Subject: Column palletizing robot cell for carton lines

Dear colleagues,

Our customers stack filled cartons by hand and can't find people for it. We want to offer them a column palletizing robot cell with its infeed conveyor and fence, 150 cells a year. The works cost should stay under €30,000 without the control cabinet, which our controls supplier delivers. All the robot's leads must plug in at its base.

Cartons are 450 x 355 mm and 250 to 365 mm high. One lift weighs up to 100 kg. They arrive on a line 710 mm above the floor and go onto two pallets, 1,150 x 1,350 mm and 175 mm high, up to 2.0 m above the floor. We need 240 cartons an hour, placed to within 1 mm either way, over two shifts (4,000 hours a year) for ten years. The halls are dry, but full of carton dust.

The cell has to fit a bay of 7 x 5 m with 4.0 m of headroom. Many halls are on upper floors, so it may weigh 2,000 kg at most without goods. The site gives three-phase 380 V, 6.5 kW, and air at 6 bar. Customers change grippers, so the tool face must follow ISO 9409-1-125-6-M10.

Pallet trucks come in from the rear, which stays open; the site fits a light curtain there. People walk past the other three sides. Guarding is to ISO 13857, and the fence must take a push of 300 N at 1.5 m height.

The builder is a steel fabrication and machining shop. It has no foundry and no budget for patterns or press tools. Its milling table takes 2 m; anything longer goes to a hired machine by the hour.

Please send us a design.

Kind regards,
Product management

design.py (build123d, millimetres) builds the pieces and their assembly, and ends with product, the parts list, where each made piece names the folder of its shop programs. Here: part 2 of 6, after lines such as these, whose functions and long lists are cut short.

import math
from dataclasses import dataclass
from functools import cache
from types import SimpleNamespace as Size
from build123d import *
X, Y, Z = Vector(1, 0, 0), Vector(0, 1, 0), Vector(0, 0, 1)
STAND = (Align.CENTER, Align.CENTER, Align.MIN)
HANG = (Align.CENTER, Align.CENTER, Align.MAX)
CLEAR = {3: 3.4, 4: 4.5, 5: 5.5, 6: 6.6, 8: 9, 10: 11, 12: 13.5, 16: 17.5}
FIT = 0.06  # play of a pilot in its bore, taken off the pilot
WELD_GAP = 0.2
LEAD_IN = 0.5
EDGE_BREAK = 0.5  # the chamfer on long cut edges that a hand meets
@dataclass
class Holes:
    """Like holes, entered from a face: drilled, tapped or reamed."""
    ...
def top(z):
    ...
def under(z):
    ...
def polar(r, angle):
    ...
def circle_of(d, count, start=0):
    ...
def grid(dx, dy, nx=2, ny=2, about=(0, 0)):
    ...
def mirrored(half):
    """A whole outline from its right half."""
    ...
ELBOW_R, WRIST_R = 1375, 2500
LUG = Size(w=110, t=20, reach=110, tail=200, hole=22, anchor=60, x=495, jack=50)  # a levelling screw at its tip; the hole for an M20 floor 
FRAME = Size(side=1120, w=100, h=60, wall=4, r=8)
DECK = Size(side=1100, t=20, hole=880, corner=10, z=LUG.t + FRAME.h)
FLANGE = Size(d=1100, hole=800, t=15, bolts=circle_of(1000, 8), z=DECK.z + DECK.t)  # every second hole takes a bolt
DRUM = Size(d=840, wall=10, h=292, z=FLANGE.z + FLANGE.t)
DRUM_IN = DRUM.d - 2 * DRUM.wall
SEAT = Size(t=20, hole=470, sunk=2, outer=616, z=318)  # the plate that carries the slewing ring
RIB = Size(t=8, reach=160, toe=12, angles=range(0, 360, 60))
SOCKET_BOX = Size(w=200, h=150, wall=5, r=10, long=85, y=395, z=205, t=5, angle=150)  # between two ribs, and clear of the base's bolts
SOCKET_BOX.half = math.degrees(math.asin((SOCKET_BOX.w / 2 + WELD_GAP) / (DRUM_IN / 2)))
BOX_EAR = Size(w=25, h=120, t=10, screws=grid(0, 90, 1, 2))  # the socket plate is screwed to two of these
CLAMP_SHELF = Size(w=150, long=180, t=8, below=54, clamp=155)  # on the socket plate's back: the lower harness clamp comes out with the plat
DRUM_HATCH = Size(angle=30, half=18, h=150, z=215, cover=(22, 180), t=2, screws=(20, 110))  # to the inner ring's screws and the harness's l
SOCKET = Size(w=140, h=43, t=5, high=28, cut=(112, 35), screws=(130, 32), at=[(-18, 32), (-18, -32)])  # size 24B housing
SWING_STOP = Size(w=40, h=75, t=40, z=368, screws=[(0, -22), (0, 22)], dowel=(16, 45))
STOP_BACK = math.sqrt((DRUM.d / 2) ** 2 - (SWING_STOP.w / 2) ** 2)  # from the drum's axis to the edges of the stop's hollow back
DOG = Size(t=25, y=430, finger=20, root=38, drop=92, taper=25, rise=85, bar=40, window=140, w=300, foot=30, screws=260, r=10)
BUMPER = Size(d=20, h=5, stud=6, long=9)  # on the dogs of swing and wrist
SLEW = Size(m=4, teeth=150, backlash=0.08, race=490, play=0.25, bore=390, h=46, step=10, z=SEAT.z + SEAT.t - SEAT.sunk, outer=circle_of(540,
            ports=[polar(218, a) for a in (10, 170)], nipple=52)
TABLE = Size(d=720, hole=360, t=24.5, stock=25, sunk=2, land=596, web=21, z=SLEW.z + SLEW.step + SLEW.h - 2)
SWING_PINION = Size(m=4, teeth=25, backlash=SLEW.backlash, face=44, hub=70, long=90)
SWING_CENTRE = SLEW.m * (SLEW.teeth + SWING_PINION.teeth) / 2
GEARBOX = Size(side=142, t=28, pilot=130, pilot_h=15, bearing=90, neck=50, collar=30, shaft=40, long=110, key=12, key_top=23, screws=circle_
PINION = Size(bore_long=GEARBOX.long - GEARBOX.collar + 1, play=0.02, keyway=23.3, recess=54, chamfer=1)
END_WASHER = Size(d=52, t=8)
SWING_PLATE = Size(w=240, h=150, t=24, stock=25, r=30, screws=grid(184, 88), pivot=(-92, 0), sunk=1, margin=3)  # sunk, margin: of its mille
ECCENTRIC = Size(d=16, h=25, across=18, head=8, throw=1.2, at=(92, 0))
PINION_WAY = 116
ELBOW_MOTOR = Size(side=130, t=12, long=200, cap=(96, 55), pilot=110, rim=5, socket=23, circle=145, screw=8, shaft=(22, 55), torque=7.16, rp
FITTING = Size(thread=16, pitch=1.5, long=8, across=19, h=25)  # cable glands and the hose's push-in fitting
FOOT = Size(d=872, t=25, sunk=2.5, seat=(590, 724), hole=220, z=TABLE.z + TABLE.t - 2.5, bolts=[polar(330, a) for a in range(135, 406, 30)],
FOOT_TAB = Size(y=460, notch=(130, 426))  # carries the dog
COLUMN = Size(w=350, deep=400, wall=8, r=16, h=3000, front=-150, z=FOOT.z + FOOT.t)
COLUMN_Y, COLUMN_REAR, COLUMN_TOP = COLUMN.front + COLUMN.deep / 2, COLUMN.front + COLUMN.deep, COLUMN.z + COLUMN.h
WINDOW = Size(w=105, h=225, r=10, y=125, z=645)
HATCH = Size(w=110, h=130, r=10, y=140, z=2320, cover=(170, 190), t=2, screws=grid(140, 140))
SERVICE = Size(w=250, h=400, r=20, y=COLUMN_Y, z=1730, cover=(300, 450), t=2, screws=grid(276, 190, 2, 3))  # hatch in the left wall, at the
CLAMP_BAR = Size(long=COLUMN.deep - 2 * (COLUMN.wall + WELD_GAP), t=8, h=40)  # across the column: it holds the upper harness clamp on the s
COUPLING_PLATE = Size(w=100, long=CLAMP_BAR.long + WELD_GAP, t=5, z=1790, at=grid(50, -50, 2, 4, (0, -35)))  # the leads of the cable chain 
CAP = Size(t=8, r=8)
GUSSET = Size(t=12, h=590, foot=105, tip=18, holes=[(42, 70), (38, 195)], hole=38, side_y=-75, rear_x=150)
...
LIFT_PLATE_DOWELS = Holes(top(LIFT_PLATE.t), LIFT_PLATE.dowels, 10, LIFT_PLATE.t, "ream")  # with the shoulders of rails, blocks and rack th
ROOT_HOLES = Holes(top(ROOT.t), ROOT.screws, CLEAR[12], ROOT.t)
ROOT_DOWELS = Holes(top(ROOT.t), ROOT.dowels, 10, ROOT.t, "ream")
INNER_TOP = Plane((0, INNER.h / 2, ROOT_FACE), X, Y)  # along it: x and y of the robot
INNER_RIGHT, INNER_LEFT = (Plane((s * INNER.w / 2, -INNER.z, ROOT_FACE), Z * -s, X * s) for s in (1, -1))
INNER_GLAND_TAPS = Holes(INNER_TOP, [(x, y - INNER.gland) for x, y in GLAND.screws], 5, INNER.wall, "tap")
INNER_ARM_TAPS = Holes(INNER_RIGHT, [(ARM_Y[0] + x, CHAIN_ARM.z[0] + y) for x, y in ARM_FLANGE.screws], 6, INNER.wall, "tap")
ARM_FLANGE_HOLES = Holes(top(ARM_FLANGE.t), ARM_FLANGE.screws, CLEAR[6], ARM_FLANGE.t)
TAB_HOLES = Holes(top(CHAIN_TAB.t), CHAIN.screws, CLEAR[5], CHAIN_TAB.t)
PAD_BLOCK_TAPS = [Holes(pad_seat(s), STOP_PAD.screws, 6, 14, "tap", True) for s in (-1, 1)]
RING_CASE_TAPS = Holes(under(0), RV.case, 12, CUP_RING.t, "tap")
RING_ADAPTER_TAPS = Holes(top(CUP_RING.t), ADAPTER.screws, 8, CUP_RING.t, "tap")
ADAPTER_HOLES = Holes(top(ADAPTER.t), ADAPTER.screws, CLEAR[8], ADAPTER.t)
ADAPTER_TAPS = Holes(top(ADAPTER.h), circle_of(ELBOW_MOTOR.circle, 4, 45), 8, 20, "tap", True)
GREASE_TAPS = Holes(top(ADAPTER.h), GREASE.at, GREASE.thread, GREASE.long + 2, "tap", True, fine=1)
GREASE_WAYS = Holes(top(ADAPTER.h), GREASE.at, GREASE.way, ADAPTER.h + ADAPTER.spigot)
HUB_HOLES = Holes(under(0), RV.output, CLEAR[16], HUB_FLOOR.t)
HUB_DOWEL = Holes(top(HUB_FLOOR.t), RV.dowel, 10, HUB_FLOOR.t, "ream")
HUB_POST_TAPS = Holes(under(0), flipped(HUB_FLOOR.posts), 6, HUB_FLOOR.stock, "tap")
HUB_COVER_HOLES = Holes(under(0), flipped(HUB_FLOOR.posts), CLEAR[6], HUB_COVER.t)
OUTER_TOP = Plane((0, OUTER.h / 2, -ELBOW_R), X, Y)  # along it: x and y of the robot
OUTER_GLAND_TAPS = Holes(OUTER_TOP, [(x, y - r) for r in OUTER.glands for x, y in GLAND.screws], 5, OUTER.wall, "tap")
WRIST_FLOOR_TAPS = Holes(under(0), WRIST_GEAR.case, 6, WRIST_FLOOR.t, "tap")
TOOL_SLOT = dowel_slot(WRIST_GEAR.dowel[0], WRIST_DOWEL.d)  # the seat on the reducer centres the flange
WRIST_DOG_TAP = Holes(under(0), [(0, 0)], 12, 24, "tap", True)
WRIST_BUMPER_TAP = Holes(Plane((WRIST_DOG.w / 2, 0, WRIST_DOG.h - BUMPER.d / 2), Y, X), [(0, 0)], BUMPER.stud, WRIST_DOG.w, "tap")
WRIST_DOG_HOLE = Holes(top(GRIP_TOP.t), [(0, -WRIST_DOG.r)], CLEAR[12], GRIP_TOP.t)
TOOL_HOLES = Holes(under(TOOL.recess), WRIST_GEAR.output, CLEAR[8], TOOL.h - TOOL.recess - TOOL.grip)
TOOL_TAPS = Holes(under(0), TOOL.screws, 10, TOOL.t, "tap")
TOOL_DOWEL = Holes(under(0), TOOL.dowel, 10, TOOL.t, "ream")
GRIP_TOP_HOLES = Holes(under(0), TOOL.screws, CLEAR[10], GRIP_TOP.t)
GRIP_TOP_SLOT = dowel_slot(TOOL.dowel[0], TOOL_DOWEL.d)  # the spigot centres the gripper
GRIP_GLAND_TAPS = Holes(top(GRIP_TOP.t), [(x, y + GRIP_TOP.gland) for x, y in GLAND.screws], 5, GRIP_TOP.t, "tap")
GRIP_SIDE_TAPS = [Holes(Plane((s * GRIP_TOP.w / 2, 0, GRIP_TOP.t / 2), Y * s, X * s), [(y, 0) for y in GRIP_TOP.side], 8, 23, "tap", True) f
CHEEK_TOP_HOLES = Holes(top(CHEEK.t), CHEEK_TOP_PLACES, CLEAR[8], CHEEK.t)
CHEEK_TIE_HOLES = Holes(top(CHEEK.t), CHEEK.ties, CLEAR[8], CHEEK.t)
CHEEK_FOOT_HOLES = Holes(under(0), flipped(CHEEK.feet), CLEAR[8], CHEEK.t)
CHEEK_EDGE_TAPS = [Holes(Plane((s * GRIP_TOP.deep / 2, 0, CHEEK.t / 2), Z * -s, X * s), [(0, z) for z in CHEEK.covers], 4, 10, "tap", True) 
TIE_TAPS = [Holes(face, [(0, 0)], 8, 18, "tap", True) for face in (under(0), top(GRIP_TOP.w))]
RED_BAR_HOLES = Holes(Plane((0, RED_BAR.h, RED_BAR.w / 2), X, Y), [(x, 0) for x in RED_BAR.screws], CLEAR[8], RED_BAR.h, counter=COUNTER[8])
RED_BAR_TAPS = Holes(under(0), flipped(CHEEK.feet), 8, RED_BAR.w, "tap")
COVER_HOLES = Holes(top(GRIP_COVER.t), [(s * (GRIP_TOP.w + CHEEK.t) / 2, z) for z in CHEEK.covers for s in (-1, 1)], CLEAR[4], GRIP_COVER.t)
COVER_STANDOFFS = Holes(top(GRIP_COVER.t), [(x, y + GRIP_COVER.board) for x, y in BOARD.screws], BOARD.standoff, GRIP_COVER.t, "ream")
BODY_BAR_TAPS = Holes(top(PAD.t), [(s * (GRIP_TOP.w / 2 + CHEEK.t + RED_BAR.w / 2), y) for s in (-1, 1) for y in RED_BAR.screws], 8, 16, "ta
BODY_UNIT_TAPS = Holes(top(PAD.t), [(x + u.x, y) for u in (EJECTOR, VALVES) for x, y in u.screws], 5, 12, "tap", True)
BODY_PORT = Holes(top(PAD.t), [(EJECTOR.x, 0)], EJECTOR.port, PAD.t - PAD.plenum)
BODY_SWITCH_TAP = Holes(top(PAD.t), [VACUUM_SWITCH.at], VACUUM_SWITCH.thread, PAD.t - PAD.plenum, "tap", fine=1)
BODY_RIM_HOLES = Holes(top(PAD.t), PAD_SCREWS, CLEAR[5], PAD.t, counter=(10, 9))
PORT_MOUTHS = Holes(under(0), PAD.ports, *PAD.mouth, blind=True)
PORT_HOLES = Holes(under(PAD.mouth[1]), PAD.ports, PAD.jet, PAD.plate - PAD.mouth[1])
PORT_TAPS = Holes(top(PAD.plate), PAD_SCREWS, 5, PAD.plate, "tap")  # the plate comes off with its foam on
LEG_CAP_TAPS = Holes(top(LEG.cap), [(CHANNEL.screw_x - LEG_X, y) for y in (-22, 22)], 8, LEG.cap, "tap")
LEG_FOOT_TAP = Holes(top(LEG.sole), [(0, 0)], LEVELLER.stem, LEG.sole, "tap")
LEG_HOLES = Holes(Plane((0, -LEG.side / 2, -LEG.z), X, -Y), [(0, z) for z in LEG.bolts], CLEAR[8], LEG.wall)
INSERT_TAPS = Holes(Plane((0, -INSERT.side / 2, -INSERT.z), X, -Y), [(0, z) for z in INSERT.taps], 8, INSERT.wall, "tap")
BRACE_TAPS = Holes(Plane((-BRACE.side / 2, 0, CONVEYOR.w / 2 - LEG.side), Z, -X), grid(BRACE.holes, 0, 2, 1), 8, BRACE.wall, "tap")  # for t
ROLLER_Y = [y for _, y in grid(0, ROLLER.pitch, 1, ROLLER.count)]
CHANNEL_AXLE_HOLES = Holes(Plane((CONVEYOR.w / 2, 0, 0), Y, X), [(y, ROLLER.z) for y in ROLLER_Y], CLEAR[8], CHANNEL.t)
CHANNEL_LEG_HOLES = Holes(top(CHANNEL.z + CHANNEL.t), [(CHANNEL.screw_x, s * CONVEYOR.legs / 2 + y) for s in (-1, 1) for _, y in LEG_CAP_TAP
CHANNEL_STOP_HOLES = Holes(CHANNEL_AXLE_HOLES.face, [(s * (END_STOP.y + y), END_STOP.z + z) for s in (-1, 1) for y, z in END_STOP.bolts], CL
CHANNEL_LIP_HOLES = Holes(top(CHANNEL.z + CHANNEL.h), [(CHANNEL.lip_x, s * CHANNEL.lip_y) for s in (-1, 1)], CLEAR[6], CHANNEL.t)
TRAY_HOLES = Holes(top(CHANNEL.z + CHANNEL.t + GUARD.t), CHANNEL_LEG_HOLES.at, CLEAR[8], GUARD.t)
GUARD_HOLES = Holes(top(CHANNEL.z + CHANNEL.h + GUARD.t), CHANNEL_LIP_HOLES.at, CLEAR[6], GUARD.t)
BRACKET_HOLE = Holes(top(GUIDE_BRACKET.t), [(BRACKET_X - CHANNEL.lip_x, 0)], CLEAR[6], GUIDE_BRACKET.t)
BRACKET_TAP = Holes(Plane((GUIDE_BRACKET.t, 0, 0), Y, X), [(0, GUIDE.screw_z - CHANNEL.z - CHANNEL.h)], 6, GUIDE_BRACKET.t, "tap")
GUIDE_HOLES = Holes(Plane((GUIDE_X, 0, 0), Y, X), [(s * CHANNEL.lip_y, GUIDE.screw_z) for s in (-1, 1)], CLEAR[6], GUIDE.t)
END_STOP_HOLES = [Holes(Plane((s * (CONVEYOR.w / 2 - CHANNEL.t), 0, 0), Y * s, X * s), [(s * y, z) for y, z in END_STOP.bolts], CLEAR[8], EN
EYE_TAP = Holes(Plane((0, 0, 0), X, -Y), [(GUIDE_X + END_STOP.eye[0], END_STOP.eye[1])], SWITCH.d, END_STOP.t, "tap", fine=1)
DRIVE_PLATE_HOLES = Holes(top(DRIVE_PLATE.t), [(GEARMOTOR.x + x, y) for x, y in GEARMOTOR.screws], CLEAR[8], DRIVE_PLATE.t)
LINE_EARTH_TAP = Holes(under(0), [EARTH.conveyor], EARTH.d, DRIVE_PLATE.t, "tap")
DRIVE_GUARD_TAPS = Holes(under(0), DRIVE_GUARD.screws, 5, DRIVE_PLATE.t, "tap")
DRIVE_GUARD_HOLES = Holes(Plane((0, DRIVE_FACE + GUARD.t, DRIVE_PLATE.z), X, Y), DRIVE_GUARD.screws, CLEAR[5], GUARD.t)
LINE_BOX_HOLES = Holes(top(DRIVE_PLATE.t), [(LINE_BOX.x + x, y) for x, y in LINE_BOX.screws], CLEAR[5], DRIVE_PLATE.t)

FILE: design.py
GEARMOTOR_INLET, *LINE_BOX_INLETS = (Holes(face, [(0, 0)], FITTING.thread, FITTING.long + 3, "tap", True, fine=FITTING.pitch) for face in (
    under(-GEARMOTOR.long / 2 - GEARMOTOR.motor[1]), Plane((LINE_BOX.w / 2, 0, -LINE_BOX.deep / 2), Y, X), Plane((LINE_BOX.w / 4, 0, -LINE_BOX.deep), X, -Z)))
UPRIGHT_HOLES, SHORT_UPRIGHT_HOLES = (Holes(Plane((0, -PANEL.tube / 2, 0), X, -Y), [(0, z) for z in heights + FENCE.gate_clamps], CLEAR[8], PANEL.tube) for heights in (FENCE.clamps, FENCE.clamps[1:]))
CORNER_PILOTS = [Holes(Plane(out * POST.deep / 2, Z.cross(out), out), [(0, z) for z in FENCE.clamps], CLAMP.pilot, POST.wall) for out in (-Y, X)]
EAR_X, CORNER_EAR_X = (w / 2 + PANEL.off + PANEL.tube / 2 for w in (POST.w, POST.deep))
EAR_HOLES = Holes(Plane((0, PANEL.tube / 2, 0), X, -Y), grid(2 * EAR_X, 0, 2, 1), CLEAR[8], 2 * CLAMP.t + CLAMP.gap)  # through clamp and strap
CORNER_EAR_HOLE = Holes(EAR_HOLES.face, [(-CORNER_EAR_X, 0)], CLEAR[8], CLAMP.t)
CORNER_CLAMP_HOLE = Holes(Plane((0, -POST.deep / 2 - CLAMP.t, 0), X, -Y), [(0, 0)], 7, CLAMP.t)


# ================================================================ features that many pieces share
def drill(*patterns):
    """Cuts hole patterns into the piece that is being built."""
    for h in patterns:
        with Locations(h.face), Locations(*h.at):
            Cylinder(h.d / 2, h.depth, align=HANG, mode=Mode.SUBTRACT)
            if h.drilled > h.depth:
                Cylinder(h.core / 2, h.drilled, align=HANG, mode=Mode.SUBTRACT)
            if h.counter:
                Cylinder(h.counter[0] / 2, h.counter[1], align=HANG, mode=Mode.SUBTRACT)
            if h.sink:
                Cone(h.d / 2, h.sink / 2, (h.sink - h.d) / 2, align=HANG, mode=Mode.SUBTRACT)


def disc(d, z0, z1, at=(0, 0), mode=Mode.ADD):
    with Locations((*at, min(z0, z1))):
        Cylinder(d / 2, abs(z1 - z0), align=STAND, mode=mode)


def bore(d, z0, z1, at=(0, 0)):
    disc(d, z0, z1, at, Mode.SUBTRACT)


def lead_in(d, z, into=-1, at=(0, 0)):
    """The chamfer at the mouth of a bore that runs from z in the direction into."""
    with Locations(Plane((*at, z), X, Z * -into)):
        Cone(d / 2, d / 2 + LEAD_IN, LEAD_IN, align=HANG, mode=Mode.SUBTRACT)


def break_edges(piece, *levels):
    """Chamfers all edges of the piece that is being built which lie at these heights."""
    chamfer([e for z in levels for e in piece.edges().filter_by(Plane.XY).filter_by_position(Axis.Z, z - 0.01, z + 0.01)], EDGE_BREAK)


def break_lip(piece, side):
    """Chamfers both long edges of the lip that stands furthest out along x, on this side of a folded section."""
    chamfer(piece.edges().filter_by(Axis.Y).group_by(Axis.X)[-1 if side > 0 else 0], EDGE_BREAK)


def polygon(points, plane=Plane.XY):
    face = Face(Wire.make_polygon(points))
    return plane * (face if face.normal_at().Z > 0 else -face)


def rounded(w, h, r, at=(0, 0), plane=Plane.XY):
    with BuildSketch(plane) as outline:
        with Locations(at):
            RectangleRounded(w, h, r)
    return outline.sketch


def slot(size):
    """A short slot along x."""
    with BuildSketch() as outline:
        with Locations(size.at):
            SlotOverall(size.long, size.w)
    return outline.sketch


def hexagon(across_flats, z0, z1, mode=Mode.ADD):
    extrude(polygon(circle_of(across_flats / math.cos(math.pi / 6), 6), top(z0)), z1 - z0, dir=Z, mode=mode)


def box_section(w, h, wall, r):
    with BuildSketch() as section:
        RectangleRounded(w, h, r)
        RectangleRounded(w - 2 * wall, h - 2 * wall, r - wall, mode=Mode.SUBTRACT)
    return section.sketch


def folded(line, t, r, plane):
    """The section of a folded sheet, from the corners of its middle line."""
    with BuildSketch(plane) as section:
        with BuildLine():
            FilletPolyline(*line, radius=r + t / 2)
        trace(line_width=t)
    return section.sketch


def turned(profile):
    """The half section of a round piece, from its (radius, z) corners."""
    return polygon(profile, Plane.XZ)


def involute_wheel(size):
    """A spur wheel of 20 degrees with a tooth on +x."""
    m, teeth = size.m, size.teeth
    alpha, r = math.radians(20), m * teeth / 2
    base, tip, root = r * math.cos(alpha), r + m, r - 1.25 * m

    def half(radius):
        a = math.acos(min(1, base / radius))
        return math.degrees((math.pi * m / 2 - size.backlash) / (2 * r) + math.tan(alpha) - alpha - math.tan(a) + a)

    start, step = max(base, root + m / 2), 360 / teeth
    root_fillet = [(q, half(start) + math.degrees(aside * m / root)) for q, aside in ((start, 0), (root + m / 6, 0.1), (root, 0.4))]
    radii = [start + (tip - start) * f for f in (0, 0.08, 0.25, 0.5, 0.75, 1)]
    edges = []
    for k in range(teeth):
        for s in (-1, 1):
            edges.append(Edge.make_spline([Vector(polar(q, k * step + s * half(q))) for q in radii]))
            edges.append(Edge.make_three_point_arc(*(polar(q, k * step + s * a) for q, a in root_fillet)))
        edges.append(Edge.make_three_point_arc(*(polar(tip, k * step + s * half(tip)) for s in (-1, 0, 1))))
        edges.append(Edge.make_three_point_arc(*(polar(root, k * step + a) for a in (root_fillet[-1][1], step / 2, step - root_fillet[-1][1]))))
    return Face(Wire(edges))


def tube(w, h, wall, r, long, *patterns, start=0):
    """A sawn length of box section along z."""
    with BuildPart() as piece:
        extrude(Pos(0, 0, start) * box_section(w, h, wall, r), long)
        drill(*patterns)
    return piece.part


def pipe(size, *patterns):
    with BuildPart() as piece:
        disc(size.d, 0, size.h)
        bore(size.d - 2 * size.wall, 0, size.h)
        drill(*patterns)
    return piece.part


def plate(w, h, r, t, *patterns, at=(0, 0)):
    with BuildPart() as piece:
        extrude(rounded(w, h, r, at), t)
        drill(*patterns)
    return piece.part


def wedge(foot, h, tip, t, holes=(), d=0):
    """A gusset with its square corner at the origin."""
    with BuildPart() as piece:
        extrude(polygon([(0, 0), (foot, 0), (foot, tip), (tip, h), (0, h)]), t)
        for at in holes:
            bore(d, 0, t, at)
    return piece.part


# ================================================================ floor frame and drum
def make_frame_beam():
    half, b = (FRAME.side - FRAME.w) / 2, FRAME.w / 2
    with BuildPart() as beam:
        extrude(box_section(FRAME.w, FRAME.h, FRAME.wall, FRAME.r), FRAME.side / 2, both=True)
        extrude(polygon([(-b, b - half), (b, -half - b), (b, half + b), (-b, half - b)], Plane.XZ), b, both=True, mode=Mode.INTERSECT)
        drill(BEAM_HOLE)
    return beam.part


def make_frame_deck():
    with BuildPart() as deck:
        extrude(rounded(DECK.side, DECK.side, DECK.corner), DECK.t)
        break_edges(deck, DECK.t)
        bore(DECK.hole, 0, DECK.t)
        drill(DECK_TAPS)
    return deck.part


def make_anchor_lug():
    with BuildPart() as lug:
        Box(LUG.w, LUG.reach + LUG.tail, LUG.t, align=(Align.CENTER, Align.MIN, Align.MIN))
        disc(LUG.w, 0, LUG.t)
        bore(LUG.hole, 0, LUG.t, (0, LUG.anchor))
        drill(LUG_TAP)
    return lug.part


def make_base_flange():
    with BuildPart() as flange:
        disc(FLANGE.d, 0, FLANGE.t)
        break_edges(flange, FLANGE.t)
        bore(FLANGE.hole, 0, FLANGE.t)
        drill(FLANGE_HOLES)
    return flange.part


DRUM_WINDOWS = [(SOCKET_BOX, SOCKET_BOX.h + 2 * WELD_GAP), (DRUM_HATCH, DRUM_HATCH.h)]  # each with its height


def sector(angle, half, z):
    return polygon([(0, 0), *(polar(DRUM.d, angle + s * half) for s in (-1, 1))], top(z))


def make_drum_shell():
    with BuildPart() as shell:
        add(pipe(DRUM))
        for window, h in DRUM_WINDOWS:
            extrude(sector(window.angle, window.half, window.z - DRUM.z - h / 2), h, mode=Mode.SUBTRACT)
        drill(DRUM_TAPS, DRUM_DOWEL, DRUM_MARK, *DRUM_COVER_TAPS)
    return shell.part


def make_drum_cover():
    half, h = DRUM_HATCH.cover
    with BuildPart() as cover:
        with BuildSketch(Plane.XZ.rotated((0, 0, DRUM_HATCH.angle - half))):
            with Locations(((DRUM.d + DRUM_HATCH.t) / 2, 0)):
                Rectangle(DRUM_HATCH.t, h)
        revolve(axis=Axis.Z, revolution_arc=2 * half)
        drill(*DRUM_COVER_HOLES)
    return cover.part


def make_bearing_seat():
    with BuildPart() as seat:
        disc(DRUM_IN - 2 * WELD_GAP, 0, SEAT.t)
        bore(SEAT.outer, SEAT.t - SEAT.sunk, SEAT.t)
        disc(SLEW.race - SLEW.play, SEAT.t - SEAT.sunk, SEAT.t)
        chamfer(seat.edges().filter_by(GeomType.CIRCLE).group_by(Axis.Z)[-1].sort_by(SortBy.RADIUS)[0], LEAD_IN)
        bore(SEAT.hole, 0, SEAT.t)
        drill(SEAT_TAPS, SEAT_CLAMP_HOLES)
    return seat.part


def make_drum_rib():
    return wedge(RIB.reach, SEAT.z - DRUM.z, RIB.toe, RIB.t)


def make_box_ear():
    with BuildPart() as ear:
        Box(BOX_EAR.w, BOX_EAR.h, BOX_EAR.t, align=STAND)
        drill(BOX_EAR_TAPS)
    return ear.part


def shelf(size, taps):
    """It stands out along y from the plate that it is welded to."""
    with BuildPart() as piece:
        Box(size.w, size.long, size.t, align=(Align.CENTER, Align.MIN, Align.MIN))
        drill(taps)
    return piece.part


def make_clamp_shelf():
    return shelf(CLAMP_SHELF, CLAMP_SHELF_TAPS)


def make_socket_box():
    return tube(SOCKET_BOX.w, SOCKET_BOX.h, SOCKET_BOX.wall, SOCKET_BOX.r, SOCKET_BOX.long)


def make_socket_plate():
    with BuildPart() as piece:
        extrude(rounded(SOCKET_BOX.w + 2 * BOX_EAR.w, SOCKET_BOX.h, SOCKET_BOX.r), SOCKET_BOX.t)
        for at in SOCKET.at:
            extrude(rounded(*SOCKET.cut, 3, at), SOCKET_BOX.t, mode=Mode.SUBTRACT)
        drill(SOCKET_TAPS, AIR_HOLE, BASE_EARTH_TAP, SOCKET_PLATE_HOLES)
    return piece.part


def make_swing_stop():
    with BuildPart() as stop:
        Box(SWING_STOP.w, SWING_STOP.h, SWING_STOP.t, align=STAND)
        with Locations((0, 0, -STOP_BACK)):
            Cylinder(DRUM.d / 2, SWING_STOP.h, rotation=(90, 0, 0), mode=Mode.SUBTRACT)
        drill(STOP_HOLES, STOP_DOWEL)
    return stop.part


# ================================================================ turntable and column
def make_turntable():
    """The column's foot stands on its ground land."""
    with BuildPart() as table:
        disc(TABLE.d, 0, TABLE.t)
        bore(TABLE.hole, 0, TABLE.t)
        bore(TABLE.land, TABLE.web, TABLE.t)
        bore(PINION_WAY, 0, TABLE.t, (0, SWING_CENTRE))
        bore(SLEW.race + SLEW.play, 0, TABLE.sunk)
        lead_in(SLEW.race + SLEW.play, 0, 1)
        drill(TABLE_RING_TAPS, TABLE_TAPS, TABLE_DOWELS, TABLE_CLAMP_HOLES, NIPPLE_WAYS, SPY_HOLE)
    return table.part


def swing_seat():
    p = SWING_PLATE
    return rounded(p.w + 2 * p.margin, p.h + 2 * p.margin, p.r + p.margin, (0, SWING_CENTRE), top(FOOT.t))


def make_column_foot():
    """A ring of its underside is milled square to the rail pads, and the swing drive's seat parallel to that ring."""
    with BuildPart() as foot:
        disc(FOOT.d, 0, FOOT.t)
        extrude(rounded(DOG.w, FOOT_TAB.y, 5, (0, FOOT_TAB.y / 2)), FOOT.t)
        extrude(rounded(FOOT_TAB.notch[0], DOG.w, 5, (0, FOOT_TAB.notch[1] + DOG.w / 2)), FOOT.t, mode=Mode.SUBTRACT)
        break_edges(foot, 0, FOOT.t)
        bore(FOOT.seat[1], 0, FOOT.sunk)
        disc(FOOT.seat[0], 0, FOOT.sunk)
        bore(PINION_WAY, 0, FOOT.t, (0, SWING_CENTRE))
        extrude(swing_seat(), -SWING_PLATE.sunk, mode=Mode.SUBTRACT)
        extrude(slot(FOOT_SLOT), FOOT.t, mode=Mode.SUBTRACT)
        drill(FOOT_WAY, FOOT_HOLES, FOOT_DRAINS, FOOT_DOWEL, FOOT_TAPS, FOOT_PIVOT, FOOT_ECCENTRIC_TAP, FOOT_FRAME_TAPS, NIPPLE_WAYS, SPY_HOLE, FOOT_MARK)
    return foot.part


def make_swing_dog():
    """An arch on the foot, with a finger that hangs outside the drum. In an overrun at full speed and load, 1,200 J,
    the finger's taper bends by 40 at 30 kN and still laps the stop; then the dog is changed."""
    d = DOG
    leg = d.window / 2 + d.bar
    with BuildPart() as dog:
        with BuildSketch() as outline:
            add(polygon(mirrored([(d.finger / 2, -d.drop), (d.finger / 2, -d.taper), (d.root / 2, d.rise), (d.window / 2, d.rise), (d.window / 2, 0),
                                  (d.w / 2, 0), (d.w / 2, d.foot), (leg, d.foot), (leg, d.rise + d.bar)])))
            fillet([v for v in outline.vertices() if v.Y > d.foot + 1], d.r)
        extrude(amount=d.t)
        drill(DOG_TAP, DOG_HOLES)
    return dog.part


def make_column():
    with BuildPart() as column:
        extrude(box_section(COLUMN.w, COLUMN.deep, COLUMN.wall, COLUMN.r), COLUMN.h)
        for way in (WINDOW, HATCH):
            extrude(rounded(way.w, way.h, way.r, (way.y, way.z), COLUMN_SIDE), -COLUMN.wall, mode=Mode.SUBTRACT)
        extrude(rounded(SERVICE.w, SERVICE.h, SERVICE.r, plane=SERVICE_SEAT), -COLUMN.wall, mode=Mode.SUBTRACT)
        drill(*COLUMN_WAYS, HATCH_TAPS, SWITCH_TAPS, SERVICE_TAPS)
    return column.part


def make_service_cover():
    with BuildPart() as cover:
        extrude(rounded(*SERVICE.cover, 6), SERVICE.t)
        break_edges(cover, SERVICE.t)
        drill(SERVICE_HOLES)
    return cover.part


def make_clamp_bar():
    with BuildPart() as bar:
        Box(CLAMP_BAR.long, CLAMP_BAR.h, CLAMP_BAR.t, align=STAND)
        drill(*CLAMP_BAR_TAPS)
    return bar.part


def make_coupling_plate():
    with BuildPart() as piece:
        with Locations((0, COLUMN_REAR - COLUMN.wall)):
            Box(COUPLING_PLATE.w, COUPLING_PLATE.long, COUPLING_PLATE.t, align=(Align.CENTER, Align.MAX, Align.MIN))
        drill(COUPLING_HOLES, UNION_HOLE)
    return piece.part


def make_column_cap():
    with BuildPart() as cap:
        extrude(rounded(COLUMN.w, COLUMN_REAR - BELLOWS.front + 5, CAP.r, (0, (COLUMN_REAR + BELLOWS.front - 5) / 2)), CAP.t)
        break_edges(cap, 0, CAP.t)
        drill(CAP_TAPS)
    return cap.part


def make_column_gusset():
    return wedge(GUSSET.foot, GUSSET.h, GUSSET.tip, GUSSET.t, GUSSET.holes, GUSSET.hole)


def make_rail_pad():
    """The rail lies on the seat, against the shoulder."""
    with BuildPart() as pad:
        Box(RAIL_PAD.w, RAIL_PAD.long, RAIL_PAD.t, align=STAND)
        with Locations((RAIL.w / 2, 0, RAIL_PAD.seat)):
            Box(RAIL_PAD.w, RAIL_PAD.long, RAIL_PAD.t, align=(Align.MAX, Align.CENTER, Align.MIN), mode=Mode.SUBTRACT)
        drill(RAIL_TAPS)
    return pad.part


def make_rack_pad():
    """The teeth's thrust presses the rack against the shoulder. Its screws hold 60 kN by friction, and one dowel in the middle places it lengthwise."""
    with BuildPart() as pad:
        Box(RACK_PAD.w, RACK_PAD.long, RACK_PAD.t, align=STAND)
        with Locations((RACK_WALL, 0, RACK_PAD.seat)):
            Box(RACK_PAD.w, RACK_PAD.long, RACK_PAD.t, align=(Align.MIN, Align.CENTER, Align.MIN), mode=Mode.SUBTRACT)
        drill(RACK_TAPS, RACK_PAD_DOWEL)
    return pad.part


def make_lock_block():
    with BuildPart() as block:
        Box(LOCK.w, LOCK.h, LOCK.reach, align=STAND)
        drill(LOCK_HOLES)
    return block.part

def make_buffer_post():
    """It stands on the foot, over the slewing ring."""
    with BuildPart() as post:
        with Locations((0, BUFFER.y)):
            Box(BUFFER.d, BUFFER.d, BUFFER_Z[0] - COLUMN.z, align=HANG)
        drill(BUFFER_TAP)
    return post.part


def make_buffer_block():
    """It sits in the corner between the column and its cap."""
    with BuildPart() as block:
        with Locations((0, COLUMN.front - BUFFER.reach / 2)):
            Box(BUFFER.d, BUFFER.reach, COLUMN_TOP - BUFFER_Z[1], align=HANG)
        drill(BUFFER_TAP)
    return block.part


def make_hatch_cover():
    return plate(*HATCH.cover, 6, HATCH.t, HATCH_HOLES, HATCH_STANDOFFS)


def make_signal_board():
    return plate(BOARD.w, BOARD.h, BOARD.r, BOARD.t, BOARD_HOLES)


def gearbox_plate(size, *patterns):
    with BuildPart() as piece:
        extrude(rounded(size.w, size.h, size.r), size.t)
        bore(GEARBOX.pilot, 0, size.t)
        lead_in(GEARBOX.pilot, size.t)
        drill(*patterns, GEARBOX_HOLES)
    return piece.part


def make_swing_plate():
    with BuildPart() as piece:
        add(gearbox_plate(SWING_PLATE, SWING_PLATE_HOLES, SWING_PLATE_PIVOT))
        extrude(slot(SWING_PLATE_SLOT), SWING_PLATE.t, mode=Mode.SUBTRACT)
    return piece.part


def make_mesh_eccentric():
    """A spanner turns it about its screw, in the swing plate's slot; the screw then locks it on the foot."""
    e = ECCENTRIC
    with BuildPart() as eccentric:
        disc(e.d - FIT, 0, e.h)
        chamfer(eccentric.edges().group_by(Axis.Z)[0], LEAD_IN)
        hexagon(e.across, e.h, e.h + e.head)
        drill(ECCENTRIC_HOLE)
    return eccentric.part


def make_lift_plate():
    return gearbox_plate(LIFT_PLATE, LIFT_PLATE_HOLES, LIFT_PLATE_DOWELS)


def pinion(size):
    """Hub at z = 0, against the shaft's collar; the teeth are at the far end."""
    tip, c, shoulder = size.m * (size.teeth / 2 + 1), PINION.chamfer, size.long - size.face
    with BuildPart() as wheel:
        extrude(Pos(0, 0, shoulder) * involute_wheel(size), size.face)
        revolve(turned([(0, 0), (tip + 1, 0), (tip + 1, size.long - c - 1), (tip - c, size.long), (0, size.long)]), Axis.Z, mode=Mode.INTERSECT)
        revolve(turned([(0, 0), (size.hub / 2 - c, 0), (size.hub / 2, c), (size.hub / 2, shoulder - c), (size.hub / 2 + c, shoulder), (0, shoulder)]), Axis.Z)
        bore(GEARBOX.shaft, 0, size.long)
        lead_in(GEARBOX.shaft, 0, 1)
        Box(PINION.keyway, GEARBOX.key, size.long, align=(Align.MIN, Align.CENTER, Align.MIN), mode=Mode.SUBTRACT)
        if size.long > PINION.bore_long:
            bore(PINION.recess, PINION.bore_long, size.long)
    return wheel.part


def make_swing_pinion():
    return pinion(SWING_PINION)


def make_lift_pinion():
    return pinion(LIFT_PINION)


def make_end_washer():
    with BuildPart() as washer:
        disc(END_WASHER.d, 0, END_WASHER.t)
        drill(END_WASHER_HOLE)
    return washer.part


# ================================================================ carriage
def block_seats():
    """One at each corner of the carriage's back, open to its end."""
    s, seats = BLOCK_SEAT, []
    for (x, _), end in zip(BLOCK_PLACES, BLOCK_ENDS):
        inner = RAIL.x - BLOCK.w / 2 - s.play * (x > 0)
        w, h = RAIL.x + BLOCK.w / 2 + s.outer - inner, CARRIAGE.h / 2 + s.r - s.start
        seats.append(rounded(w, h, s.r, (math.copysign(inner + w / 2, x), end * (s.start + h / 2))))
    return seats


def make_carriage():
    low, high = (z - CARRIAGE.z for z in CARRIAGE.band)
    with BuildPart() as carriage:
        extrude(rounded(CARRIAGE.w, CARRIAGE.h, 3), CARRIAGE.t)
        for outline in block_seats():
            extrude(outline, BLOCK_SEAT.deep, mode=Mode.SUBTRACT)
        with Locations((0, (low + high) / 2, CARRIAGE.t)):
            Box(CARRIAGE.w, high - low, CARRIAGE.skim, align=HANG, mode=Mode.SUBTRACT)
        bore(LIFT_PINION.way, 0, CARRIAGE.t, (0, LIFT_Z - CARRIAGE.z))
        drill(CARRIAGE_HOLES, CARRIAGE_ROOT_TAPS, CARRIAGE_DOWELS, CARRIAGE_PLATE_TAPS, CARRIAGE_GREASE_TAPS, CARRIAGE_SMALL_HOLE, *CARRIAGE_END_TAPS, *CARRIAGE_SIDE_TAPS)
        drill(FELT_TAP, FELT_NIPPLE_TAP, FELT_GALLERY)
    return carriage.part


def make_carriage_rib():
    """The bevel takes the outer seam, which is dressed flush under the side strip."""
    with BuildPart() as rib:
        Box(CARRIAGE_RIB.t, CARRIAGE_RIB.long, CARRIAGE_RIB.h, align=HANG)
        chamfer(rib.edges().filter_by(Axis.Y).group_by(Axis.Z)[-1].sort_by(Axis.X)[-1], CARRIAGE_RIB.bevel)
    return rib.part


def make_side_strip():
    return plate(SIDE_STRIP.w, SIDE_STRIP.h, 3, SIDE_STRIP.t, STRIP_HOLES, STRIP_NIPPLE_HOLE, at=((SIDE_STRIP.w - CARRIAGE.t) / 2, 0))


def make_bellows_frame():
    """Notched for the buffers."""
    f, a = BELLOWS_FRAME, BELLOWS.w / 2
    half = [(a, BELLOWS.front), (a, BELLOWS.back), (a - f.leg, BELLOWS.back), (a - f.leg, f.band), (f.notch[0] / 2, f.band), (f.notch[0] / 2, f.notch[1])]
    with BuildPart() as frame:
        extrude(polygon(mirrored(half)), f.t)
        drill(BELLOWS_HOLES)
    return frame.part


# ================================================================ links
def cope_end(barrel, link):
    """How far from a barrel's axis the side walls of a link end."""
    return math.sqrt((barrel.d / 2 + WELD_GAP) ** 2 - (link.w / 2 - link.wall) ** 2)


def cope(barrel, z):
    with Locations((0, 0, z)):
        Cylinder(barrel.d / 2 + WELD_GAP, 2 * barrel.h, rotation=(90, 0, 0), mode=Mode.SUBTRACT)


INNER_SPAN, OUTER_SPAN = ELBOW_R + ROOT_FACE, WRIST_R - ELBOW_R
INNER_WAYS = [Holes(INNER_TOP, [(0, -INNER.gland)], CABLE_WAY, INNER.wall), Holes(INNER_TOP, [(0, -INNER.leads[0])], INNER.leads[1], INNER.wall),
              Holes(INNER_RIGHT, [(ARM_Y[0], CHAIN_ARM.z[0])], CABLE_WAY, INNER.wall), Holes(INNER_LEFT, [(INNER.side_hole, INNER.z)], CABLE_WAY, INNER.wall)]
OUTER_WAYS = [Holes(OUTER_TOP, [(0, -r) for r in OUTER.glands], CABLE_WAY, OUTER.wall), Holes(OUTER_TOP, [(0, -OUTER.leads[0])], OUTER.leads[1], OUTER.wall)]


def make_inner_link():
    """The seam to the cup is welded through, and its toes are ground at the four corners. Its bevel is ground by hand and isn't drawn"""
    with BuildPart() as link:
        extrude(box_section(INNER.w, INNER.h, INNER.wall, INNER.r), INNER_SPAN - cope_end(CUP, INNER))
        cope(CUP, INNER_SPAN)
        drill(*INNER_WAYS, INNER_GLAND_TAPS, INNER_ARM_TAPS)
    return link.part


def make_root_flange():
    return plate(ROOT.w, ROOT.h, ROOT.r, ROOT.t, ROOT_HOLES, ROOT_DOWELS)


def make_root_flare():
    return wedge((ROOT.w - INNER.w) / 2 - FLARE.tip, FLARE.long, FLARE.tip, FLARE.t)


def make_keel():
    rise = KEEL.h / 2 * math.tan(math.radians(KEEL.mitre))
    with BuildPart() as keel:
        extrude(box_section(KEEL.w, KEEL.h, KEEL.wall, KEEL.r), KEEL.long + rise)
        side = [(-KEEL.h / 2, 0), (KEEL.h / 2, 0), (KEEL.h / 2, KEEL.long + rise), (-KEEL.h / 2, KEEL.long - rise)]
        extrude(polygon(side, Plane.YZ), KEEL.w / 2, both=True, mode=Mode.INTERSECT)
    return keel.part


def make_keel_cap():
    return plate(KEEL.w - KEEL.wall, round((KEEL.h - 1.5 * KEEL.wall) / math.cos(math.radians(KEEL.mitre))), KEEL.r, KEEL.t)


def make_elbow_cup():
    outside, (low, high), taper = CUP.d / 2, CUP_BAND.z, CUP_BAND.taper
    inside, band = outside - CUP.wall, outside - CUP_BAND.wall
    with BuildPart() as cup:
        revolve(turned([(inside, 0), (outside, 0), (outside, CUP.h), (inside, CUP.h), (inside, high + taper), (band, high), (band, low), (inside, low - taper)]), Axis.Z)
        drill(CUP_MARK)
        break_edges(cup, 0, CUP.h)
    return cup.part


def cup_floor(cup, t, pilot, mouth, *patterns):
    """A ring that is welded into a cup; the reducer enters its bore at the height mouth."""
    with BuildPart() as floor:
        disc(cup.d - 2 * (cup.wall + WELD_GAP), 0, t)
        bore(pilot, 0, t)
        lead_in(pilot, mouth, -1 if mouth > t / 2 else 1)
        drill(*patterns)
    return floor.part


def make_elbow_ring():
    with BuildPart() as ring:
        add(cup_floor(CUP, CUP_RING.t, RV.pilot, SEAL.deep, RING_CASE_TAPS, RING_ADAPTER_TAPS))
        for z in (0, CUP_RING.t - SEAL.deep):
            bore(RV.pilot + 2 * SEAL.wide, z, z + SEAL.deep)
    return ring.part


def flank(r, angle, setback=0):
    """Half the width of a stop, r from its axis, whose end lies a setback short of the radius at this angle."""
    return r * math.tan(math.radians(angle)) - setback / math.cos(math.radians(angle))


def elbow_block(angle, setback, *patterns):
    with BuildPart() as block:
        extrude(polygon(mirrored([(flank(r, angle, setback), r) for r in ELBOW_STOP.r])), ELBOW_STOP.h)
        drill(*patterns)
    return block.part


def make_elbow_stop():
    return elbow_block(ELBOW_STOP.half, 0)


def make_pad_block():
    """Its pads meet the elbow stop face to face."""
    return elbow_block(PAD_ANGLE, STOP_PAD.t, *PAD_BLOCK_TAPS)


def make_motor_adapter():
    a, spigot = ADAPTER, (RV.pilot - FIT) / 2
    with BuildPart() as adapter:
        revolve(turned([(0, -a.spigot), (spigot - LEAD_IN, -a.spigot), (spigot, LEAD_IN - a.spigot), (spigot, 0), (a.d / 2, 0), (a.d / 2, a.t), (a.body / 2, a.t),
                        (a.body / 2, a.h - 1), (a.body / 2 - 1, a.h), (0, a.h)]), Axis.Z)
        bore(ELBOW_MOTOR.pilot, -a.spigot, a.h)
        bore(ELBOW_MOTOR.pilot + 2 * SEAL.wide, a.h - SEAL.deep, a.h)
        drill(ADAPTER_HOLES, ADAPTER_TAPS, GREASE_TAPS, GREASE_WAYS)
    return adapter.part


def make_elbow_hub():
    with BuildPart() as hub:
        add(pipe(HUB, HUB_MARK))
        bore(HUB.relief[0], HUB.h - HUB.relief[1], HUB.h)
        break_edges(hub, 0, HUB.h)
    return hub.part


def make_hub_floor():
    with BuildPart() as floor:
        add(cup_floor(HUB, HUB_FLOOR.stock, RV.spigot, HUB_FLOOR.t, HUB_HOLES, HUB_DOWEL, HUB_POST_TAPS))
        bore(HUB_FLOOR.seat, HUB_FLOOR.t, HUB_FLOOR.stock)
    return floor.part


def make_hub_cover():
    with BuildPart() as cover:
        disc(HUB_COVER.d, 0, HUB_COVER.t)
        drill(HUB_COVER_HOLES)
    return cover.part


def make_outer_link():
    start = cope_end(HUB, OUTER)
    with BuildPart() as link:
        add(tube(OUTER.w, OUTER.h, OUTER.wall, OUTER.r, OUTER_SPAN - start - cope_end(WRIST_CUP, OUTER), start=start))
        cope(HUB, 0)
        cope(WRIST_CUP, OUTER_SPAN)
        drill(*OUTER_WAYS, OUTER_GLAND_TAPS)
    return link.part


def make_keel_web():
    return wedge(WEB.root, WEB.long, WEB.tip, WEB.t)


def make_wrist_cup():
    with BuildPart() as cup:
        add(pipe(WRIST_CUP, WRIST_MARK))
        break_edges(cup, 0, WRIST_CUP.h)
    return cup.part


def make_wrist_floor():
    return cup_floor(WRIST_CUP, WRIST_FLOOR.t, WRIST_GEAR.pilot, 0, WRIST_FLOOR_TAPS)


def make_wrist_stop():
    """Under the outer link; the dog's bumpers meet it face to face before the conduit meets the link."""
    s, angle, setback = WRIST_STOP, 180 - WRIST_DOG.meet, WRIST_DOG.w / 2 + BUMPER.h
    corner = (s.w / 2 - flank(0, angle, setback)) / math.tan(math.radians(angle))
    with BuildPart() as stop:
        extrude(polygon(mirrored([(flank(s.r[0], angle, setback), s.r[0]), (s.w / 2, corner), (s.w / 2, s.r[1])])), s.t)
        bore(WRIST_CUP.d + 4, 0, s.t)
    return stop.part


def make_wrist_dog():
    with BuildPart() as dog:
        Box(WRIST_DOG.w, WRIST_DOG.deep, WRIST_DOG.h, align=STAND)
        drill(WRIST_DOG_TAP, WRIST_BUMPER_TAP)
    return dog.part


def make_tool_flange():
    f = TOOL
    with BuildPart() as flange:
        revolve(turned([(0, 0), (f.d / 2 - 1, 0), (f.d / 2, 1), (f.d / 2, f.t - EDGE_BREAK), (f.d / 2 - EDGE_BREAK, f.t),
                        (f.cone[0] / 2, f.t), (f.cone[1] / 2, f.h), (0, f.h)]), Axis.Z)
        bore(f.pilot, 0, f.recess)
        bore(WRIST_GEAR.out, f.h - f.grip, f.h)
        bore(WRIST_GEAR.out / 2, 0, f.h)
        lead_in(f.pilot, 0, 1)
        lead_in(WRIST_GEAR.out, f.h)
        extrude(slot(TOOL_SLOT), f.h, mode=Mode.SUBTRACT)
        drill(TOOL_HOLES, TOOL_TAPS, TOOL_DOWEL, TOOL_MARK)
    return flange.part


# ================================================================ arms of the cable chain
ARM_STARTS = (INNER.w / 2 + ARM_FLANGE.t, COLUMN.w / 2)


def arm_slot(k):
    """The cables drop into the chain through this slot in an arm's underside."""
    return rounded(CHAIN_ARM.slot[1], CHAIN_ARM.slot[0], 8, (0, CHAIN.x - ARM_STARTS[k]), Plane.XZ.offset(CHAIN_ARM.side / 2))


def chain_arm(k):
    a = CHAIN_ARM
    with BuildPart() as arm:
        extrude(box_section(a.side, a.side, a.wall, a.r), a.end - ARM_STARTS[k])
        extrude(arm_slot(k), -a.wall, mode=Mode.SUBTRACT)
    return arm.part


def make_moving_arm():
    return chain_arm(0)


def make_fixed_arm():
    return chain_arm(1)


def make_arm_flange():
    return plate(ARM_FLANGE.w, ARM_FLANGE.h, 5, ARM_FLANGE.t, ARM_FLANGE_HOLES, Holes(top(ARM_FLANGE.t), [(0, 0)], CABLE_WAY, ARM_FLANGE.t))


def make_chain_tab():
    return plate(CHAIN_TAB.w, CHAIN_TAB.h, 3, CHAIN_TAB.t, TAB_HOLES, at=(0, CHAIN_TAB.h / 2 - CHAIN_TAB.drop))


def make_arm_gusset():
    return wedge(ARM_GUSSET.foot, ARM_GUSSET.h, ARM_GUSSET.tip, ARM_GUSSET.t)


# ================================================================ gripper
def make_gripper_top():
    g = GRIP_TOP
    with BuildPart() as piece:
        Box(g.w, g.deep, g.t, align=STAND)
        extrude(rounded(g.shelf, 2 * g.shelf, g.r, (0, g.gland + g.shelf / 2)), g.t)
        with Locations(*[(0, y) for y in TENON.at]):
            Box(g.w + 2 * TENON.reach, TENON.w, TENON.h, align=STAND)
        disc(TOOL.pilot - FIT, g.t, g.t + g.spigot)
        chamfer(piece.edges().group_by(Axis.Z)[-1], LEAD_IN)
        bore(CABLE_WAY, 0, g.t, (0, g.gland))
        extrude(slot(GRIP_TOP_SLOT), g.t, mode=Mode.SUBTRACT)
        drill(GRIP_TOP_HOLES, GRIP_GLAND_TAPS, WRIST_DOG_HOLE, *GRIP_SIDE_TAPS)
    return piece.part


def mortises():
    """Their upper walls lie on the tenons."""
    h = TENON.h + TENON.play
    return [rounded(TENON.mortise[0], h, TENON.r, (y, CHEEK.h - GRIP_TOP.t + TENON.h - h / 2)) for y in TENON.at]


def make_gripper_cheek():
    c, wide = CHEEK, GRIP_TOP.deep / 2
    half = [(c.waist / 2, 0), (c.waist / 2, c.ankle), (wide, c.knee), (wide, c.h)]
    with BuildPart() as cheek:
        extrude(polygon(mirrored(half)), c.t)
        bore(c.hole[2], 0, c.t, c.hole[:2])
        for outline in mortises():
            extrude(outline, TENON.mortise[1], mode=Mode.SUBTRACT)
        drill(CHEEK_TOP_HOLES, CHEEK_TIE_HOLES, CHEEK_FOOT_HOLES, *CHEEK_EDGE_TAPS)
    return cheek.part


def make_cheek_rib():
    return wedge(RED_BAR.w, CHEEK_RIB.h, CHEEK_RIB.tip, CHEEK_RIB.t)


def make_shelf_gusset():
    return wedge(SHELF_GUSSET.foot, SHELF_GUSSET.h, SHELF_GUSSET.tip, SHELF_GUSSET.t)


def make_tie_rod():
    with BuildPart() as rod:
        disc(TIE.d, 0, GRIP_TOP.w)
        drill(*TIE_TAPS)
    return rod.part


def make_foot_bar():
    with BuildPart() as bar:
        Box(CHEEK.waist, RED_BAR.h, RED_BAR.w, align=(Align.CENTER, Align.MIN, Align.MIN))
        drill(RED_BAR_HOLES, RED_BAR_TAPS)
    return bar.part


def gripper_cover(*patterns):
    return plate(GRIP_TOP.w + 2 * CHEEK.t, GRIP_COVER.h, 2, GRIP_COVER.t, COVER_HOLES, *patterns, at=(0, CHEEK.knee + GRIP_COVER.h / 2))


def make_front_cover():
    with BuildPart() as cover:
        add(gripper_cover())
        extrude(rounded(HOSE_SLOT.w, HOSE_SLOT.h, HOSE_SLOT.r, HOSE_SLOT.at), GRIP_COVER.t, mode=Mode.SUBTRACT)
    return cover.part


def make_clamp_tab():
    return shelf(CLAMP_TAB, CLAMP_TAB_TAPS)


def make_rear_cover():
    return gripper_cover(COVER_STANDOFFS)


def plenum(more=0):
    """The plenum's outline, or one that runs round it."""
    return rounded(PAD.w + 2 * (more - PAD.rim), PAD.deep + 2 * (more - PAD.rim), PAD.r + more)


def make_vacuum_body():
    with BuildPart() as body:
        extrude(rounded(PAD.w, PAD.deep, PAD.r), PAD.t)
        break_edges(body, PAD.t)
        extrude(plenum(), PAD.plenum, mode=Mode.SUBTRACT)
        extrude(plenum(GASKET.step), GASKET.squeezed, mode=Mode.SUBTRACT)
        drill(BODY_BAR_TAPS, BODY_UNIT_TAPS, BODY_PORT, BODY_SWITCH_TAP, BODY_RIM_HOLES)
    return body.part


def make_pad_gasket():
    with BuildPart() as gasket:
        extrude(plenum(GASKET.step - GASKET.play), GASKET.t)
        extrude(plenum(GASKET.play), GASKET.t, mode=Mode.SUBTRACT)
    return gasket.part


def make_port_plate():
    """Its metering holes keep the vacuum up where the carton leaves a cell open."""
    with BuildPart() as piece:
        extrude(rounded(PAD.w, PAD.deep, PAD.r), PAD.plate)
        break_edges(piece, 0)
        drill(PORT_MOUTHS, PORT_HOLES, PORT_TAPS)
        with Locations(PORT_HOLES.face), Locations(*PORT_HOLES.at):
            Cone(0, PORT_MOUTHS.d / 2, 0.3 * PORT_MOUTHS.d, align=HANG, mode=Mode.SUBTRACT)  # the drill's point
    return piece.part


def make_foam_pad():
    with BuildPart() as foam:
        with BuildSketch():
            RectangleRounded(PAD.w, PAD.deep, PAD.r)
            with Locations(*CELL.at):
                RectangleRounded(CELL.w, CELL.deep, CELL.r, mode=Mode.SUBTRACT)
        extrude(amount=PAD.foam)
    return foam.part


# ================================================================ conveyor
CROSS_LONG, STRETCHER_LONG = CONVEYOR.w - 2 * LEG.side, CONVEYOR.legs - INSERT.side
WEB_X, CHANNEL_TOP = (CONVEYOR.w - CHANNEL.t) / 2, CHANNEL.z + CHANNEL.h
# Middle lines of the folded sections.
CHANNEL_LINE = [(CONVEYOR.w / 2 - CHANNEL.foot, CHANNEL.z + CHANNEL.t / 2), (WEB_X, CHANNEL.z + CHANNEL.t / 2), (WEB_X, CHANNEL_TOP - CHANNEL.t / 2), (CONVEYOR.w / 2 + CHANNEL.lip, CHANNEL_TOP - CHANNEL.t / 2)]
GUARD_X = CONVEYOR.w / 2 + CHANNEL.r + GUARD.t / 2
GUARD_LINE = [(GUARD.inner, ROLLER.z), (GUARD.inner, GUARD.z - GUARD.t / 2), (GUARD_X, GUARD.z - GUARD.t / 2), (GUARD_X, CHANNEL_TOP + GUARD.t / 2), (GUARD_X + GUARD.foot, CHANNEL_TOP + GUARD.t / 2)]
BRACKET_LINE = [(GUIDE_BRACKET.foot, GUIDE_BRACKET.t / 2), (GUIDE_BRACKET.t / 2, GUIDE_BRACKET.t / 2), (GUIDE_BRACKET.t / 2, GUIDE_BRACKET.h)]
GUIDE_LINE = [(GUIDE_X - GUIDE.t / 2, GUIDE.z), (GUIDE_X - GUIDE.t / 2, GUIDE.z + GUIDE.h - GUIDE.t / 2), (GUIDE_X - GUIDE.lip, GUIDE.z + GUIDE.h - GUIDE.t / 2)]
TRAY_Z, WING_X = CHANNEL.z + CHANNEL.t + GUARD.t / 2, CONVEYOR.w / 2 - CHANNEL.t - END_STOP.t / 2

TRAY_LINE = [(TRAY.outer, TRAY_Z), (GUARD.inner, TRAY_Z), (GUARD.inner, TRAY.top)]
DRIVE_GUARD_LINE = [(DRIVE_GUARD.x[k], DRIVE_FACE + GUARD.t / 2 + y) for k, y in ((2, 0), (1, 0), (1, DRIVE_GUARD.deep), (0, DRIVE_GUARD.deep))]
GUARD_PLATE = (DRIVE_GUARD.x[2] - DRIVE_GUARD.x[0], DRIVE_GUARD.deep + GUARD.t)
END_STOP_LINE = [(-WING_X, END_STOP.wing), (-WING_X, END_STOP.t / 2), (WING_X, END_STOP.t / 2), (WING_X, END_STOP.wing)]


def make_conveyor_leg():
    return tube(LEG.side, LEG.side, LEG.wall, LEG.r, LEG.top - LEG.z, LEG_HOLES)


def make_leg_insert():
    return tube(INSERT.side, INSERT.side, INSERT.wall, INSERT.r, CHANNEL.z - LEG.cap - INSERT.z, INSERT_TAPS)


def make_leg_top():
    return plate(INSERT.side, INSERT.side, INSERT.r, LEG.cap, LEG_CAP_TAPS)


def make_leg_sole():
    return plate(LEG.side, LEG.side, LEG.r, LEG.sole, LEG_FOOT_TAP)


def make_cross_brace():
    return tube(BRACE.side, BRACE.side, BRACE.wall, BRACE.r, CROSS_LONG, BRACE_TAPS)


def make_stretcher():
    return tube(BRACE.side, BRACE.side, BRACE.wall, BRACE.r, STRETCHER_LONG)


def make_drive_plate():
    with BuildPart() as piece:
        add(plate(DRIVE_PLATE.w, DRIVE_PLATE.h, 5, DRIVE_PLATE.t, LINE_BOX_HOLES, LINE_EARTH_TAP, DRIVE_GUARD_TAPS))
        with BuildSketch():
            with Locations(*DRIVE_PLATE_HOLES.at):
                SlotCenterToCenter(DRIVE_PLATE.travel, DRIVE_PLATE_HOLES.d, rotation=90)
        extrude(amount=DRIVE_PLATE.t, mode=Mode.SUBTRACT)
    return piece.part


def make_side_channel():
    with BuildPart() as channel:
        extrude(folded(CHANNEL_LINE, CHANNEL.t, CHANNEL.r, Plane.XZ), CONVEYOR.long / 2, both=True)
        break_lip(channel, 1)
        drill(CHANNEL_AXLE_HOLES, CHANNEL_LEG_HOLES, CHANNEL_STOP_HOLES, CHANNEL_LIP_HOLES)
    return channel.part


def roller_notches():
    """The tray has the lower half of each, and the guard the upper."""
    with BuildSketch(Plane.YZ.offset(GUARD.inner)) as notches:
        with Locations(*[(y, ROLLER.z) for y in ROLLER_Y]):
            Circle(TRAY.notch / 2)
    return notches.sketch


def make_chain_guard():
    with BuildPart() as guard:
        extrude(folded(GUARD_LINE, GUARD.t, GUARD.r, Plane.XZ.offset(-GUIDE.y[0])), GUIDE.y[1] - GUIDE.y[0], dir=Y)
        break_lip(guard, 1)
        extrude(roller_notches(), GUARD.t, both=True, mode=Mode.SUBTRACT)
        drill(GUARD_HOLES)
    return guard.part


def make_chain_tray():
    with BuildPart() as tray:
        extrude(folded(TRAY_LINE, GUARD.t, GUARD.r, Plane.XZ.offset(-GUIDE.y[0])), TRAY.end - GUIDE.y[0], dir=Y)
        extrude(roller_notches(), GUARD.t, both=True, mode=Mode.SUBTRACT)
        extrude(rounded(*TRAY.window, 4, (ROLLER.rows[0], TRAY.window_y), top(TRAY_Z)), GUARD.t, both=True, mode=Mode.SUBTRACT)  # for the drive chain
        drill(TRAY_HOLES)
    return tray.part


def make_guard_end():
    """Shuts the outer end of the chains' tunnel."""
    left, right, low = GUARD.inner - GUARD.t / 2, CONVEYOR.w / 2 - CHANNEL.t - 1, TRAY_Z + GUARD.t
    return plate(right - left, GUARD.z - low, GUARD.r + GUARD.t, GUARD.t, at=((left + right) / 2, (GUARD.z + low) / 2))


def make_drive_guard():
    with BuildPart() as guard:
        extrude(folded(DRIVE_GUARD_LINE, GUARD.t, GUARD.r, top(DRIVE_GUARD.z[0])), DRIVE_GUARD.z[1] - DRIVE_GUARD.z[0], dir=Z)
        drill(DRIVE_GUARD_HOLES)
    return guard.part


def make_guard_plate():
    """One shuts the drive guard below, and one above the gear motor."""
    return plate(*GUARD_PLATE, 1, GUARD.t)


def make_guide_bracket():
    with BuildPart() as bracket:
        extrude(folded(BRACKET_LINE, GUIDE_BRACKET.t, GUIDE_BRACKET.r, Plane.XZ), GUIDE_BRACKET.w / 2, both=True)
        drill(BRACKET_HOLE, BRACKET_TAP)
    return bracket.part


def make_side_guide():
    with BuildPart() as guide:
        extrude(folded(GUIDE_LINE, GUIDE.t, GUIDE.r, Plane.XZ.offset(-GUIDE.y[0])), GUIDE.y[1] - GUIDE.y[0], dir=Y)
        break_lip(guide, -1)
        drill(GUIDE_HOLES)
    return guide.part


def make_end_stop():
    with BuildPart() as stop:
        extrude(folded(END_STOP_LINE, END_STOP.t, END_STOP.r, Plane.XY), END_STOP.h, dir=Z)
        drill(*END_STOP_HOLES, EYE_TAP)
    return stop.part


# ================================================================ fence
# A clamp goes round the post's outer face, a strap round its inner one; their ears lie behind the panels' uprights.
CLAMP_Y, EAR_Y = (POST.deep + CLAMP.t) / 2, (PANEL.tube + CLAMP.t) / 2
CLAMP_LINE, STRAP_LINE = ([(-x, y) for x, y in half[::-1]] + half for half in (
    [((POST.w + CLAMP.t) / 2, web), ((POST.w + CLAMP.t) / 2, ear), (EAR_X + PANEL.tube / 2, ear)] for web, ear in ((-CLAMP_Y, EAR_Y), (CLAMP_Y, EAR_Y + CLAMP.t + CLAMP.gap))))
CORNER_CLAMP_LINE = [(-CORNER_EAR_X - PANEL.tube / 2, EAR_Y), (-CLAMP_Y, EAR_Y), (-CLAMP_Y, -CLAMP_Y), (POST.deep / 2 - 1, -CLAMP_Y)]


def make_fence_post():
    return tube(POST.w, POST.deep, POST.wall, POST.r, FENCE.h - POST_FOOT.t, start=POST_FOOT.t)


def make_corner_post():
    return tube(POST.deep, POST.deep, POST.wall, POST.r, FENCE.h - POST_FOOT.t, *CORNER_PILOTS, start=POST_FOOT.t)


def make_post_foot():
    with BuildPart() as foot:
        with BuildSketch() as outline:
            for x, y in POST_FOOT.holes:
                with Locations((x / 2, y / 2)):
                    SlotCenterToCenter(math.hypot(x, y), POST_FOOT.arm, rotation=90 * (x == 0))
            fillet([v for v in outline.vertices() if max(abs(v.X), abs(v.Y)) < POST_FOOT.arm], POST_FOOT.arm / 2)
        extrude(amount=POST_FOOT.t)
        drill(Holes(top(POST_FOOT.t), POST_FOOT.holes, POST_FOOT.hole, POST_FOOT.t))
    return foot.part


def post_clamp(line, *patterns):
    with BuildPart() as clamp:
        extrude(folded(line, CLAMP.t, CLAMP.r, Plane.XY), CLAMP.h / 2, both=True)
        drill(*patterns)
    return clamp.part


def make_panel_clamp():
    return post_clamp(CLAMP_LINE, EAR_HOLES)


def make_clamp_strap():
    return post_clamp(STRAP_LINE, EAR_HOLES)


def make_corner_clamp():
    return post_clamp(CORNER_CLAMP_LINE, CORNER_EAR_HOLE, CORNER_CLAMP_HOLE)


def panel_tube(long, *patterns, start=0):
    return tube(PANEL.tube, PANEL.tube, PANEL.wall, PANEL.r, long, *patterns, start=start)
